Our customers run machining centres with CAT50 spindles and already own ER25 collets and spanners. We need a CAT50 ER25 collet chuck to hold their round-shank drills and end mills, supplied with one collet for 12 mm h6 shanks.

1. Spindle end to ASME B5.50, size 50: taper 7:24, 69.85 mm at the gauge line, 101.6 mm long. Flange 98.4 mm across, from 3.2 to 19.05 mm ahead of the gauge line. Changer groove 60 degrees, centred at 11.1 mm, 107.2 mm over 7 mm pins. Two drive slots 25.7 mm wide, with floors 35.5 and 37.7 mm from the axis.
2. It takes the customer's hollow retention knob: 1-8 UNC, pilot 26.2 mm, full thread to 44 mm deep, pull 20 kN.
3. It accepts ISO 15488 ER25 collets for shanks of 1 to 16 mm, each closing by 1 mm. The ER25 spanner fits a round 42 mm nut and has six teeth, 6 mm wide.
4. Cutting puts 10 N m and 1.5 kN sideways on the chuck's front end; drilling pushes back with 3 kN. A 12 mm shank must not slip below 30 N m.
5. The setter tightens it with a 400 mm wrench and at most 300 N. The collet must come free without hammering.
6. The end of a 12 mm shank needs a firm stop, adjustable from 50 to 75 mm behind the nut's front face.
7. Coolant at 70 bar must reach the cutter through a passage at least 5 mm clear.
8. The front end stands 85 to 115 mm ahead of the gauge line, so that it clears fixtures and fits the magazine.
9. Mass without knob and cutter: 3.6 kg at most, for the changer arm.
10. Run-out of the collet's seat to the taper 0.005 mm at most. Balance G2.5 at 15,000 rpm.
11. We expect to sell 3,000 a year. Cost to make: 90 dollars at most.

## Design

**What the cutter, the setter and the spindle ask**

1. **Three loads set the sizes.** The setter's wrench loads the chuck more than cutting does. I set the nut torque at 104 N m, which is 260 N on the 400 mm wrench. With friction of 0.12, thread and seat together act like a lever of 0.24 + 2.15 + 2.73 = 5.1 mm, so the nut pushes with 104 / 0.0051 = 20.4 kN. Cutting adds 1.5 kN sideways, and drilling 3 kN along the axis.

2. **Grip comes from an 8 degree cone.** The socket's normal force is 20.4 / (sin 8° + 0.12 cos 8°) = 79 kN, of which about 77 kN points inward. On a 12 mm shank that holds 0.12 × 77,000 × 0.006 = 55 N m, against 30 asked. A nut with a ball-bearing seat would push harder for the same torque. At this friction the plain seat is enough, so I save the cost of the bearing.

**Room for the collet to close**

3. **The nut needs 4.4 mm of travel.** Closing the bore by 1 mm sinks the collet 0.5 / tan 8° = 3.56 mm into the socket. The head also shrinks within the nut's 30 degree seat, which takes another 0.5 / tan 30° = 0.87 mm. I leave 5 mm between the nut and the body's shoulder on an open collet. A 4 mm gap would let the nut bottom before an 11 mm shank is gripped.

4. **The nut's face lands at 99.5 mm.** The shoulder is 74.5 mm ahead of the gauge line; add the 5 mm gap and a 20 mm nut. The open collet stands 0.7 mm prouder, at 100.2 mm. Fully closed, the nut's face is at 95.1 mm.

**A thread squeezed between socket and spanner**

5. **M32 × 1.5 suits both sides.** The socket's mouth is 25 mm and the nut is 42 mm with slots 3 mm deep. M32 leaves 2.6 mm from thread root to socket at the mouth, where the hoop stress is about 290 MPa from a socket pressure of 53 MPa. M30 would leave 1.6 mm and raise the stress to about 450 MPa. M35 would leave only 0.5 mm of nut under the slots; M32 leaves 2 mm there, and 1.85 mm at the thread relief. On an open collet the threads overlap by 9 mm, or five full turns after the chamfers.

6. **The nose is 42 mm across, flush with the nut.** Only the standard's collar ahead of the flange is wider: 69.85 mm, up to 36 mm from the gauge line. Without it the chuck would be 0.33 kg lighter, but would not suit a changer that uses the collar. A 60 mm nose would be stiffer but would add 0.44 kg and reach 3.9 kg, over the limit. At 42 mm, with its 18 mm bore, the nose bends about 0.005 mm under 1.5 kN, before the thinner threaded end is counted. The stress at that end's undercut is 1,500 × 25.7 / 1,917 mm³ = 20 MPa from the side load.

**Getting a wedged collet out again**

7. **An off-centre lip in the nut pulls the collet.** An 8 degree cone sticks once friction reaches 0.14, so something must draw it out. A concentric lip with the same catch would have a 22.7 mm bore. The 25.6 mm head would have to spring in by 2.9 mm to pass it, nearly three times the collet's working travel. I bore the lip to 25.1 mm and set it 1.2 mm off centre. The tilted collet springs in by 0.5 mm and clicks past. On one side the lip then overlaps the head by 1.45 mm, and still by 0.95 mm on a closed collet.

8. **The collet is slit from both ends in turn.** Eight slits from each end make sixteen leaves and let the bore close parallel. Closing by 1 mm takes at most 0.39 mm from a 0.6 mm slit, at its open end. The steel is spring steel, because the webs must open the collet again.

**A stop that lets coolant through**

9. **The shank stop is a hollow M18 × 1.5 screw.** A 16 mm shank must pass its thread in the body, which rules out M16. M18 also clears the socket's 18.2 mm throat, so the screw can come out at the front with the knob in place; M20 could not. A 6.1 mm through hexagon takes a 6 mm key from either end and carries the coolant. A 120 degree cone, 14 mm wide, seats the rim of a 12 mm shank and leads the flow into the cutter. A solid screw with side holes would need extra drilling and would not lead the flow there.

10. **One drill serves the knob and the passage.** The 22.25 mm tap drill for the 1-8 thread runs on to 90 mm deep, so the stop screw enters from the rear. The knob's full thread reaches 45 mm, below a 26.3 mm pilot bore.

**Keeping 3.5 kg quiet at 15,000 rpm**

11. **Two known imbalances are cancelled in the shape.** G2.5 allows 2.5 / 1,571 × 3,500 = 5.6 g mm.
   - The slot floors differ by 2.2 mm, which is worth 257 g mm. A 12 mm hole, 8.7 mm deep, in the shallower slot removes the same on the other side.
   - The nut's lip is worth 5.6 g mm, as much as the whole allowance. Two 2.5 mm holes in the nut's rear face, on the lip's side, cancel it.

**Steel and process at 3,000 a year**

12. **The body is forged from 20MnCr5.** A 100 mm bar would weigh 11.7 kg for a 3.3 kg body and waste 25 tonnes a year. The taper leans 8.3 degrees a side, so it is its own draft when the forging is pressed along the axis. Case hardening gives a wear-resistant taper and socket over a tough core. The threads are stopped off so that their crests don't become brittle.

13. **The small parts are turned from bar.** Nut and stop screw are 42CrMo4. Their number does not pay for forming tools.

**Making**

- Body: forge; turn, bore and thread; mill the slots; stop off the threads, carburise and harden; grind taper, flange and nose, then grind the socket and nose thread running on the taper; balance.
- Nut: turn and thread from bar; mill lip, balance holes and slots; harden; grind seat and thread; phosphate and oil.
- Collet: turn from bar already hardened and tempered; grind the cones while it is solid; slit last; deburr.
- Stop screw: turn and thread; broach; harden; blacken.
- Bought: steel bar and forging billets. Knob and cutter belong to the customer.

**Assembly**

1. Wash, demagnetise and oil the parts.
2. Run the stop screw in through the rear passage.
3. Tilt the collet into the loose nut and click it past the lip.
4. Screw both onto the nose until the cones just touch.
5. The customer fits knob and cutter.

**Check against the brief**

1. Spindle end: met, with the standard's collar ahead of the flange. The taper is 7:24, 69.85 mm at the gauge line and 101.6 mm long; the flange is 98.4 mm across, from 3.2 to 19.05 mm. The 60 degree groove, centred at 11.1 mm, measures 107.2 mm over 7 mm pins, and the 25.7 mm slots have floors at 35.5 and 37.7 mm.
2. Knob: met, 45 mm of full thread. At 20 kN its shear is about 9 MPa if the knob fills the 37.5 mm of full thread.
3. Collets and spanner: met, with 1 mm of closing and slots 6.5 mm wide.
4. Loads: the side load is met; it adds 20 MPa in the undercut to 20,400 / 344 mm² = 59 MPa from the nut's pull. Even tripled for the notch, that is ±60 MPa on 177 MPa as the chuck turns, where the 20MnCr5 core endures about ±300 MPa. The cutting torque is met too: 10 N m makes 10,000 / 3,834 mm³ = 3 MPa of shear there. The drilling load is met, at about 4 MPa of shear in the stop screw's thread. Slip torque is to be tested; it works out at about 55 N m, but only with friction of 0.12.
5. Wrench force: met, 260 N. Release is to be tested. Local stress is estimated at 820 MPa in the nut at 24 kN, the push from 300 N on the wrench, and 680 MPa in the lip on a stuck collet; both need a test. Before that, the nut needs a specified hardness that puts its yield point safely above 820 MPa; none is set yet.
6. Stop: met, 43 to 86 mm at either end of the nut's travel with the whole screw in thread. Shanks of 6 mm and less slip into the hexagon and get no stop.
7. Coolant: the passage is met, 6.3 mm clear. Delivery at 70 bar is not met with the collet as drawn. There is no soft seal: a plain collet leaks through its slits, most of all with the shank off the cone, and full pressure needs a sealed collet. Before release the 12 mm collet we supply must be a sealed one, tested at 70 bar; it will cost more than the plain one. Still to be worked out is a filling that holds the pressure and yet lets the slits close from 0.6 to 0.21 mm.
8. Reach: met, 100.2 mm to the front of the open collet and 96.6 mm when it is fully closed.
9. Mass: met, 3.5 kg with the collar.
10. Run-out and balance: to be tested. The first lot also needs a hardness traverse of a thread tooth and the nose thread clocked to the socket.
11. Cost: not costed. The forging and the plain nut serve it, but the collar and the sealed collet add to it. Before release the chuck must be costed with both, against the 90 dollars.

design.py (build123d, millimetres) builds the pieces and their assembly, and ends with product, the parts list, where each made piece names the folder of its shop programs. Its other words: bodies: what moves as one, the first standing still; joints: a tree, each at 0 in the pose drawn; stops: copies that meet at the end of a range; couples: gears, screws, belts and cables; order: each copy with the way it comes from, and how far; show: about six seconds of the product at work; stands: false if it is held, hung or bolted down; mounted: what a wall, door or bench holds; comes_out: pulls right out; part_of: the larger machine; yearly: how many are made in a year; spec: the ratings, loads, sizes and flows of such a product; turn: leaves its place by turning.

FILE: design.py
"""CAT50 ER25 collet chuck. Every piece is built along Z, with the cutter's end toward +Z."""
from math import cos, radians, sin, tan

from build123d import *


# Shank: ASME B5.50 CAT50, z from the gauge line
GAUGE_D, TAPER_L, TAPER = 69.85, 101.6, 7 / 24
TAIL_Z, TAIL_D, TAIL_ROUND = -TAPER_L, GAUGE_D - TAPER * TAPER_L, 1.5
BAND_D, BAND_Z, ROOT_ROUND = 69, 0.8, 0.5
FLANGE_D, FLANGE_BACK, FLANGE_FRONT, FLANGE_CHAMFER = 98.4, 3.2, 19.05, 0.8
COLLAR_D, COLLAR_Z = GAUGE_D, 36  # ahead of the flange, for changers that use it
VEE_Z, VEE_D, VEE_ROOT, VEE_ANGLE = 11.1, 91.25, 2.9, 30
VEE_MOUTH = VEE_ROOT + (FLANGE_D - VEE_D) * tan(radians(VEE_ANGLE))
DRIVE_W, DRIVE_ROUND, DRIVE_CHAMFER = 25.7, 1, 0.4  # the chamfer stays clear of the collar
DRIVE_FLOORS = {1: 35.5, -1: 37.7}  # from the axis, on the +X and the -X side
BALANCE_D, BALANCE_DEPTH = 12, 8.7  # hole in the shallower slot, which evens out the deeper one

# Seat of the retention knob: 1-8 UNC with pilot
KNOB_THREAD, KNOB_PITCH, KNOB_DEPTH = 25.4, 3.175, 45  # depth of the full thread
TAPPED_DEPTH = KNOB_DEPTH + 3 * KNOB_PITCH  # with the tap's lead
PILOT_D, PILOT_DEPTH, PILOT_CHAMFER = 26.3, 7, 1  # takes a pilot of 26.2
PASSAGE_D, PASSAGE_DEPTH, DRILL_POINT = 22.25, 90, 140  # tap drill and coolant passage

# Nose: ISO 15488 ER25 socket, thread M32x1.5
NOSE_D, NOSE_ROUND, NOSE_CHAMFER, SHOULDER_Z = 42, 2, 0.7, 74.5
THREAD_D, PITCH, THREAD_L, THREAD_CHAMFER = 32, 1.5, 14, 1  # a nut runs the whole length, to the shoulder
NECK_D, NECK_W, NECK_ROUND = 29.7, 2.5, 0.8  # undercut below the thread's root
MOUTH_Z, MOUTH_D, MOUTH_CHAMFER, SOCKET_ANGLE = SHOULDER_Z + THREAD_L, 25, 0.3, 8
SOCKET_SLOPE = tan(radians(SOCKET_ANGLE))
THROAT_D, SOCKET_DEPTH = 18.2, 31  # run-out for the grinding wheel
THROAT_Z = MOUTH_Z - (MOUTH_D - THROAT_D) / 2 / SOCKET_SLOPE

# Collet: ISO 15488 ER25 for a 12 h6 shank, z from its front face
COLLET_D, COLLET_L, COLLET_GAUGE, SHANK_D = 26, 34, 11.7, 12
HEAD_D, HEAD_L, HEAD_CHAMFER, SEAT_ANGLE = 25.6, 5, 0.2, 30  # the cone leads the head over the nut's lip, the chamfer back
SEAT_SLOPE = tan(radians(SEAT_ANGLE))
COLLAPSE = 1  # it grips shanks from 12 down to 11
COLLET_TRAVEL = COLLAPSE / 2 / SOCKET_SLOPE
GROOVE_D, GROOVE_W, COLLET_CHAMFER = 22, 3.1, 0.5
SLITS, SLIT_W, SAW_D = 8, 0.6, 80  # so many from each end
WEB_L, WEB_ANGLE = 4, 25  # the web that closes a slit: its length and slant at the bore

# Nut: ISO 15488 ER25 with slots for the ER25 spanner, z from its front face
NUT_D, NUT_L, NUT_FACE_D, NUT_BEVEL, NUT_CHAMFER = 42, 20, 31, 3.2, 0.8
SPANNER_SLOTS, SPANNER_W, SPANNER_DEPTH, SPANNER_L = 6, 6.5, 3, 13  # then a run-out at 45 degrees
OPENING_D, RECESS_D, RECESS_Z = 21.5, 27.6, -2.6
LIP_FRONT, LIP_BACK, LIP_OFFSET, LIP_CHAMFER = -4.6, -5.8, 1.2, 0.3  # off-centre extractor lip
CATCH = 0.5  # the collet's head springs in by so much to pass the lip, and is then captive
LIP_D = HEAD_D - CATCH
RELIEF_D, RELIEF_W = 32.3, 3  # at the thread's inner end
TRIM_D, TRIM_DEPTH, TRIM_R, TRIM_ANGLE = 2.5, 4.5, 18.5, 30  # two holes in the rear face balance the lip
# Closing the collet fully takes 4.42 of the nut's stroke, in socket and seat together.
# With the nut on the shoulder, the lip still clears the nose by 0.2
STROKE = 5  # gap to the shoulder: the nut stands on an open collet, not run home to a gap of 0.6
NUT_Z, COLLET_Z = SHOULDER_Z + STROKE + NUT_L, MOUTH_Z + COLLET_GAUGE

# Stop screw: M18x1.5 with a through hexagon for key and coolant, z from its front face
STOP_D, STOP_L, KEY_AF, KEY_PILOT = 18, 20, 6.1, 6.3
CUP_D, CUP_ANGLE = 14, 120  # the shank's end seats in this cone, which leads the coolant into the cutter
TOOL_DEPTH = 60  # under the nut's face as set (90 at most with the whole thread engaged)
STOP_Z = NUT_Z - TOOL_DEPTH


def head_r(z):
    """Radius of the collet's front cone."""
    return COLLET_D / 2 - (z + HEAD_L) * SEAT_SLOPE


def cone_r(z):
    """Radius of the collet's long cone."""
    return MOUTH_D / 2 + (z + COLLET_GAUGE) * SOCKET_SLOPE


def saw_centre(way):
    """(r, z) at which the saw stops in a slit that opens to the front (1) or the rear (-1)."""
    web_z = -COLLET_L / 2 - way * (COLLET_L / 2 - WEB_L)
    return SHANK_D / 2 + SAW_D / 2 * sin(radians(WEB_ANGLE)), web_z + way * SAW_D / 2 * cos(radians(WEB_ANGLE))


# The ground faces, as (r, z) from rear to front
SHANK_TAPER = [(TAIL_D / 2, TAIL_Z), (GAUGE_D / 2, 0)]
VEE = [(FLANGE_D / 2, VEE_Z - VEE_MOUTH / 2), (VEE_D / 2, VEE_Z - VEE_ROOT / 2),
       (VEE_D / 2, VEE_Z + VEE_ROOT / 2), (FLANGE_D / 2, VEE_Z + VEE_MOUTH / 2)]
SOCKET = [(THROAT_D / 2, THROAT_Z), (MOUTH_D / 2, MOUTH_Z)]
COLLET_CONE = [(cone_r(z), z) for z in (-COLLET_L, -HEAD_L - GROOVE_W)]
COLLET_HEAD = [(HEAD_D / 2, (head_r(0) - HEAD_D / 2) / SEAT_SLOPE), (head_r(0), 0)]
SEAT = [(head_r(NUT_Z - COLLET_Z + RECESS_Z), RECESS_Z),
        (OPENING_D / 2, (head_r(NUT_Z - COLLET_Z) - OPENING_D / 2) / SEAT_SLOPE)]
# The undercut behind the nose's thread
NECK = [(NECK_D / 2, SHOULDER_Z), (NECK_D / 2, SHOULDER_Z + NECK_W - (THREAD_D - NECK_D) / 2),
        (THREAD_D / 2, SHOULDER_Z + NECK_W)]


def corners(sketch, *points):
    """The sketch's vertices at these (r, z)."""
    return [sketch.vertices().sort_by_distance(point)[0] for point in points]


def make_body():
    rim = [(FLANGE_D / 2, FLANGE_BACK), (FLANGE_D / 2, FLANGE_FRONT)]
    with BuildPart() as body:
        with BuildSketch(Plane.XZ) as half:
            Polygon((0, TAIL_Z), *SHANK_TAPER, (BAND_D / 2, BAND_Z), (BAND_D / 2, FLANGE_BACK), rim[0], *VEE, rim[1],
                    (COLLAR_D / 2, FLANGE_FRONT), (COLLAR_D / 2, COLLAR_Z),
                    (NOSE_D / 2, COLLAR_Z), (NOSE_D / 2, SHOULDER_Z), *NECK,
                    (THREAD_D / 2, MOUTH_Z), *SOCKET[::-1],
                    (THROAT_D / 2, MOUTH_Z - SOCKET_DEPTH), (0, MOUTH_Z - SOCKET_DEPTH), align=None)
            fillet(corners(half, SHANK_TAPER[0]), TAIL_ROUND)
            fillet(corners(half, (BAND_D / 2, FLANGE_BACK)), ROOT_ROUND)
            fillet(corners(half, *NECK[:2]), NECK_ROUND)
            fillet(corners(half, (NOSE_D / 2, COLLAR_Z)), NOSE_ROUND)
            chamfer(corners(half, *rim), FLANGE_CHAMFER)
            chamfer(corners(half, (COLLAR_D / 2, COLLAR_Z), (NOSE_D / 2, SHOULDER_Z)), NOSE_CHAMFER)
            chamfer(corners(half, (THREAD_D / 2, MOUTH_Z)), THREAD_CHAMFER)
            chamfer(corners(half, SOCKET[1]), MOUTH_CHAMFER)
        revolve(axis=Axis.Z)

        # Pilot, knob thread, passage and the stop screw's thread
        point = (PASSAGE_D - STOP_D) / 2 / tan(radians(DRILL_POINT / 2))
        with BuildSketch(Plane.XZ):
            with Locations((0, TAIL_Z)):
                Polygon((0, 0), (PILOT_D / 2 + PILOT_CHAMFER, 0), (PILOT_D / 2, PILOT_CHAMFER), (PILOT_D / 2, PILOT_DEPTH),
                        (KNOB_THREAD / 2, PILOT_DEPTH + (PILOT_D - KNOB_THREAD) / 2), (KNOB_THREAD / 2, TAPPED_DEPTH),
                        (PASSAGE_D / 2, TAPPED_DEPTH), (PASSAGE_D / 2, PASSAGE_DEPTH), (STOP_D / 2, PASSAGE_DEPTH + point),
                        (STOP_D / 2, MOUTH_Z - TAIL_Z), (0, MOUTH_Z - TAIL_Z), align=None)
        revolve(axis=Axis.Z, mode=Mode.SUBTRACT)

        # Drive slots for the spindle's 25.4 keys, chamfered all round
        for side, floor in DRIVE_FLOORS.items():
            with BuildSketch():
                with Locations((side * (floor + DRIVE_W / 2), 0)):
                    RectangleRounded(DRIVE_W, DRIVE_W, DRIVE_ROUND)
            cutter = extrude(amount=SHOULDER_Z, mode=Mode.PRIVATE)
            whole = body.part
            add(cutter, mode=Mode.SUBTRACT)
            chamfer(new_edges(whole, cutter, combined=body.part), DRIVE_CHAMFER)
        with Locations(Plane((-DRIVE_FLOORS[-1], 0, VEE_Z), z_dir=(-1, 0, 0))):
            Hole(BALANCE_D / 2, BALANCE_DEPTH)
    return body.part


def make_nut():
    with BuildPart() as nut:
        with BuildSketch(Plane.XZ) as half:
            Polygon((NUT_D / 2, -NUT_L), (NUT_D / 2, -NUT_BEVEL), (NUT_FACE_D / 2, 0), (OPENING_D / 2, 0), *SEAT[::-1],
                    (RECESS_D / 2, RECESS_Z), (RECESS_D / 2, LIP_FRONT), (0, LIP_FRONT), (0, LIP_BACK),
                    (RELIEF_D / 2, LIP_BACK), (RELIEF_D / 2, LIP_BACK - RELIEF_W), (THREAD_D / 2, LIP_BACK - RELIEF_W),
                    (THREAD_D / 2, -NUT_L), align=None)
            chamfer(corners(half, (NUT_D / 2, -NUT_L)), NUT_CHAMFER)
            chamfer(corners(half, (THREAD_D / 2, -NUT_L)), MOUTH_CHAMFER)
            fillet(corners(half, (RECESS_D / 2, RECESS_Z), (RECESS_D / 2, LIP_FRONT), (RELIEF_D / 2, LIP_BACK)), ROOT_ROUND)
        revolve(axis=Axis.Z)

        # The off-centre bore leaves the lip on the +X side
        with BuildSketch(Plane.XY.offset(LIP_BACK)):
            with Locations((-LIP_OFFSET, 0)):
                Circle(LIP_D / 2)
        extrude(amount=LIP_FRONT - LIP_BACK + ROOT_ROUND, mode=Mode.SUBTRACT)
        chamfer(nut.edges(Select.LAST).sort_by(Axis.Z)[0], LIP_CHAMFER)
        with BuildSketch(Plane.XY.offset(-NUT_L)):
            with PolarLocations(TRIM_R, 2, -TRIM_ANGLE, 2 * TRIM_ANGLE, endpoint=True):
                Circle(TRIM_D / 2)
        extrude(amount=TRIM_DEPTH, mode=Mode.SUBTRACT)

        # Spanner slots
        with BuildPart(mode=Mode.PRIVATE) as slot:
            with BuildSketch(Plane.YZ.offset(NUT_D / 2 - SPANNER_DEPTH)):
                SlotOverall(2 * SPANNER_L, SPANNER_W, rotation=90)
            extrude(amount=2 * SPANNER_DEPTH, dir=Vector(1, 0, -1).normalized())
            fillet(slot.edges().group_by(Axis.X)[0], ROOT_ROUND)
        with PolarLocations(0, SPANNER_SLOTS):
            add(slot.part, mode=Mode.SUBTRACT)
    return nut.part


def make_collet():
    with BuildPart() as collet:
        with BuildSketch(Plane.XZ) as half:
            Polygon((SHANK_D / 2, -COLLET_L), *COLLET_CONE, (GROOVE_D / 2, -HEAD_L - GROOVE_W), (GROOVE_D / 2, -HEAD_L),
                    (HEAD_D / 2, -HEAD_L), *COLLET_HEAD, (SHANK_D / 2, 0), align=None)
            chamfer(corners(half, COLLET_CONE[0], (SHANK_D / 2, 0)), COLLET_CHAMFER)
            chamfer(corners(half, COLLET_CONE[1], (HEAD_D / 2, -HEAD_L)), HEAD_CHAMFER)
        revolve(axis=Axis.Z)

        # Slits from the front and from the rear in turn
        for way, start in ((1, 0), (-1, 180 / SLITS)):
            with BuildPart(mode=Mode.PRIVATE) as slit:
                with BuildSketch(Plane.XZ):
                    with Locations(saw_centre(way)):
                        Circle(SAW_D / 2)
                extrude(amount=SLIT_W / 2, both=True)
                split(bisect_by=Plane.YZ)
            with PolarLocations(0, SLITS, start):
                add(slit.part, mode=Mode.SUBTRACT)
    return collet.part


def make_stop_screw():
    with BuildPart() as screw:
        with BuildSketch():
            Circle(STOP_D / 2)
        extrude(amount=-STOP_L)
        chamfer(screw.edges().filter_by(GeomType.CIRCLE), THREAD_CHAMFER)
        CounterSinkHole(KEY_PILOT / 2, CUP_D / 2, counter_sink_angle=CUP_ANGLE)
        with BuildSketch():
            RegularPolygon(KEY_AF / 2, 6, major_radius=False)
        extrude(amount=-STOP_L, mode=Mode.SUBTRACT)
    return screw.part


ROLL, NUT_TURN = 151, 211
AXIS_AT, FORWARD, BACKWARD = [0, 0, FLANGE_D / 2], [-1, 0, 0], [1, 0, 0]
LYING = Pos(*AXIS_AT) * Rot(X=ROLL) * Rot(Y=-90)
NUT_PLACE = LYING * Pos(Z=NUT_Z) * Rot(Z=NUT_TURN)
NUT_OUT = COLLET_L - COLLET_GAUGE  # until the collet has left the socket
STOP_FORWARD, STOP_OUT = COLLET_Z - COLLET_L - STOP_Z, STOP_Z - TAIL_Z - PASSAGE_DEPTH  # to the collet; into the passage
TURN = 360 / PITCH  # degrees a millimetre
HOOK, HOOK_ANGLE = Axis((12, 0, -14), (0, -1, 0)).located(NUT_PLACE), 8  # the collet tilts, and a thumb clicks it past the lip


def on_axis(z):
    return list((LYING * Pos(Z=z)).position)


if __name__ == "__main__":
    assembly = Compound(children=[
        LYING * make_body(),  # Body-1
        NUT_PLACE * make_nut(),  # Clamping nut-1
        LYING * Pos(Z=COLLET_Z) * make_collet(),  # Collet-1
        LYING * Pos(Z=STOP_Z) * make_stop_screw(),  # Stop screw-1
    ])


def thread(male, d, pitch, z0, z1):
    return {"male": male, "d": d, "pitch": pitch, "from": [0, 0, z0], "to": [0, 0, z1]}


product = {
    "name": "CAT50 ER25 collet chuck",
    "yearly": 3000,
    "pieces": {
        "Body": {"folder": "body", "material": "case-hardening steel 20MnCr5", "finish": "ground steel", "threads": [
            thread(True, THREAD_D, PITCH, NECK[1][1], MOUTH_Z),
            thread(False, STOP_D, PITCH, TAIL_Z + PASSAGE_DEPTH, MOUTH_Z - SOCKET_DEPTH),
            thread(False, KNOB_THREAD, KNOB_PITCH, TAIL_Z + PILOT_DEPTH, TAIL_Z + KNOB_DEPTH)]},
        "Clamping nut": {"folder": "nut", "material": "alloy steel 42CrMo4", "finish": "#74747a steel",  # phosphated
                         "threads": [thread(False, THREAD_D, PITCH, -NUT_L, LIP_BACK - RELIEF_W)]},
        "Collet": {"folder": "collet", "material": "spring steel", "finish": "ground steel"},
        "Stop screw": {"folder": "stop_screw", "material": "alloy steel 42CrMo4", "finish": "blackened steel",
                       "threads": [thread(True, STOP_D, PITCH, -STOP_L, 0)]},
    },
    "bodies": {"body": ["Body-1"], "nut": ["Clamping nut-1"], "collet": ["Collet-1"], "stop": ["Stop screw-1"]},
    "joints": [
        {"name": "nut", "type": "screw", "on": "body", "moves": "nut", "at": on_axis(MOUTH_Z), "axis": BACKWARD,
         "pitch": PITCH, "range": [-NUT_OUT * TURN, STROKE * TURN], "comes_out": True},
        {"name": "collet", "type": "slide", "on": "body", "moves": "collet", "at": on_axis(MOUTH_Z), "axis": BACKWARD,
         "range": [-NUT_OUT, STROKE], "comes_out": True},
        # Set from the rear with a long 6 key, and locked by nipping it against the clamped shank
        {"name": "stop", "type": "screw", "on": "body", "moves": "stop", "at": on_axis(STOP_Z), "axis": BACKWARD,
         "pitch": PITCH, "range": [-STOP_FORWARD * TURN, STOP_OUT * TURN], "comes_out": True},
    ],
    "couples": [{"follows": "collet", "drive": "nut", "ratio": 1 / TURN, "between": ["Collet-1", "Clamping nut-1"]}],
    # These end the travel of an empty chuck; in use the cutter's shank stops both nut and screw first
    "stops": [{"joint": "nut", "at": STROKE * TURN, "between": ["Clamping nut-1", "Body-1"]},
              {"joint": "stop", "at": -STOP_FORWARD * TURN, "between": ["Stop screw-1", "Collet-1"]}],
    "order": [
        {"put": ["Body-1"]},
        {"put": ["Stop screw-1"], "from": BACKWARD, "travel": STOP_Z - TAIL_Z + STOP_L},
        {"group": "nut and collet", "steps": [
            {"put": ["Clamping nut-1"]},
            {"put": ["Collet-1"], "turn": {"at": list(HOOK.position), "axis": list(HOOK.direction), "angle": HOOK_ANGLE},
             "from": BACKWARD, "travel": COLLET_L}]},
        {"put": ["@nut and collet"], "from": FORWARD, "travel": COLLET_L},
    ],
    "show": [{"move": {"nut": -NUT_OUT * TURN}, "seconds": 2.5}, {"move": {"nut": 0}, "seconds": 2.5},
             {"move": {"nut": 90}, "seconds": 0.7}, {"move": {"stop": -720}, "seconds": 0.7}],
    "stands": False,
    "mounted": ["Body-1"],  # in the spindle, by the user's retention knob
    "part_of": "machining centre",
    "spec": {
        "mates": [["Body-1", "CAT50 holder"], ["Body-1", "CAT50 stud seat"], ["Body-1", "ER25 chuck"],
                  ["Clamping nut-1", "ER25 nut"], ["Collet-1", "ER25 collet"]],
        "size": [COLLET_Z - TAIL_Z, FLANGE_D, FLANGE_D],
        "grams": 3500,
        "work": [{"drive": "nut", "by": "arm", "out": "collet", "travel": COLLET_TRAVEL}],
        "loads": [{"joint": "nut", "newton_metres": 104},
                  {"on": "Collet-1", "newtons": 1500, "way": [0, 0, 1], "at": on_axis(COLLET_Z)},
                  {"on": "Stop screw-1", "newtons": 3000, "way": BACKWARD},
                  {"in": "Body-1", "bar": 70}],
        "flows": [{"of": "coolant", "bar": 70, "in": on_axis(TAIL_Z + 1), "out": on_axis(COLLET_Z - 1), "bore": 5}],
    },
}
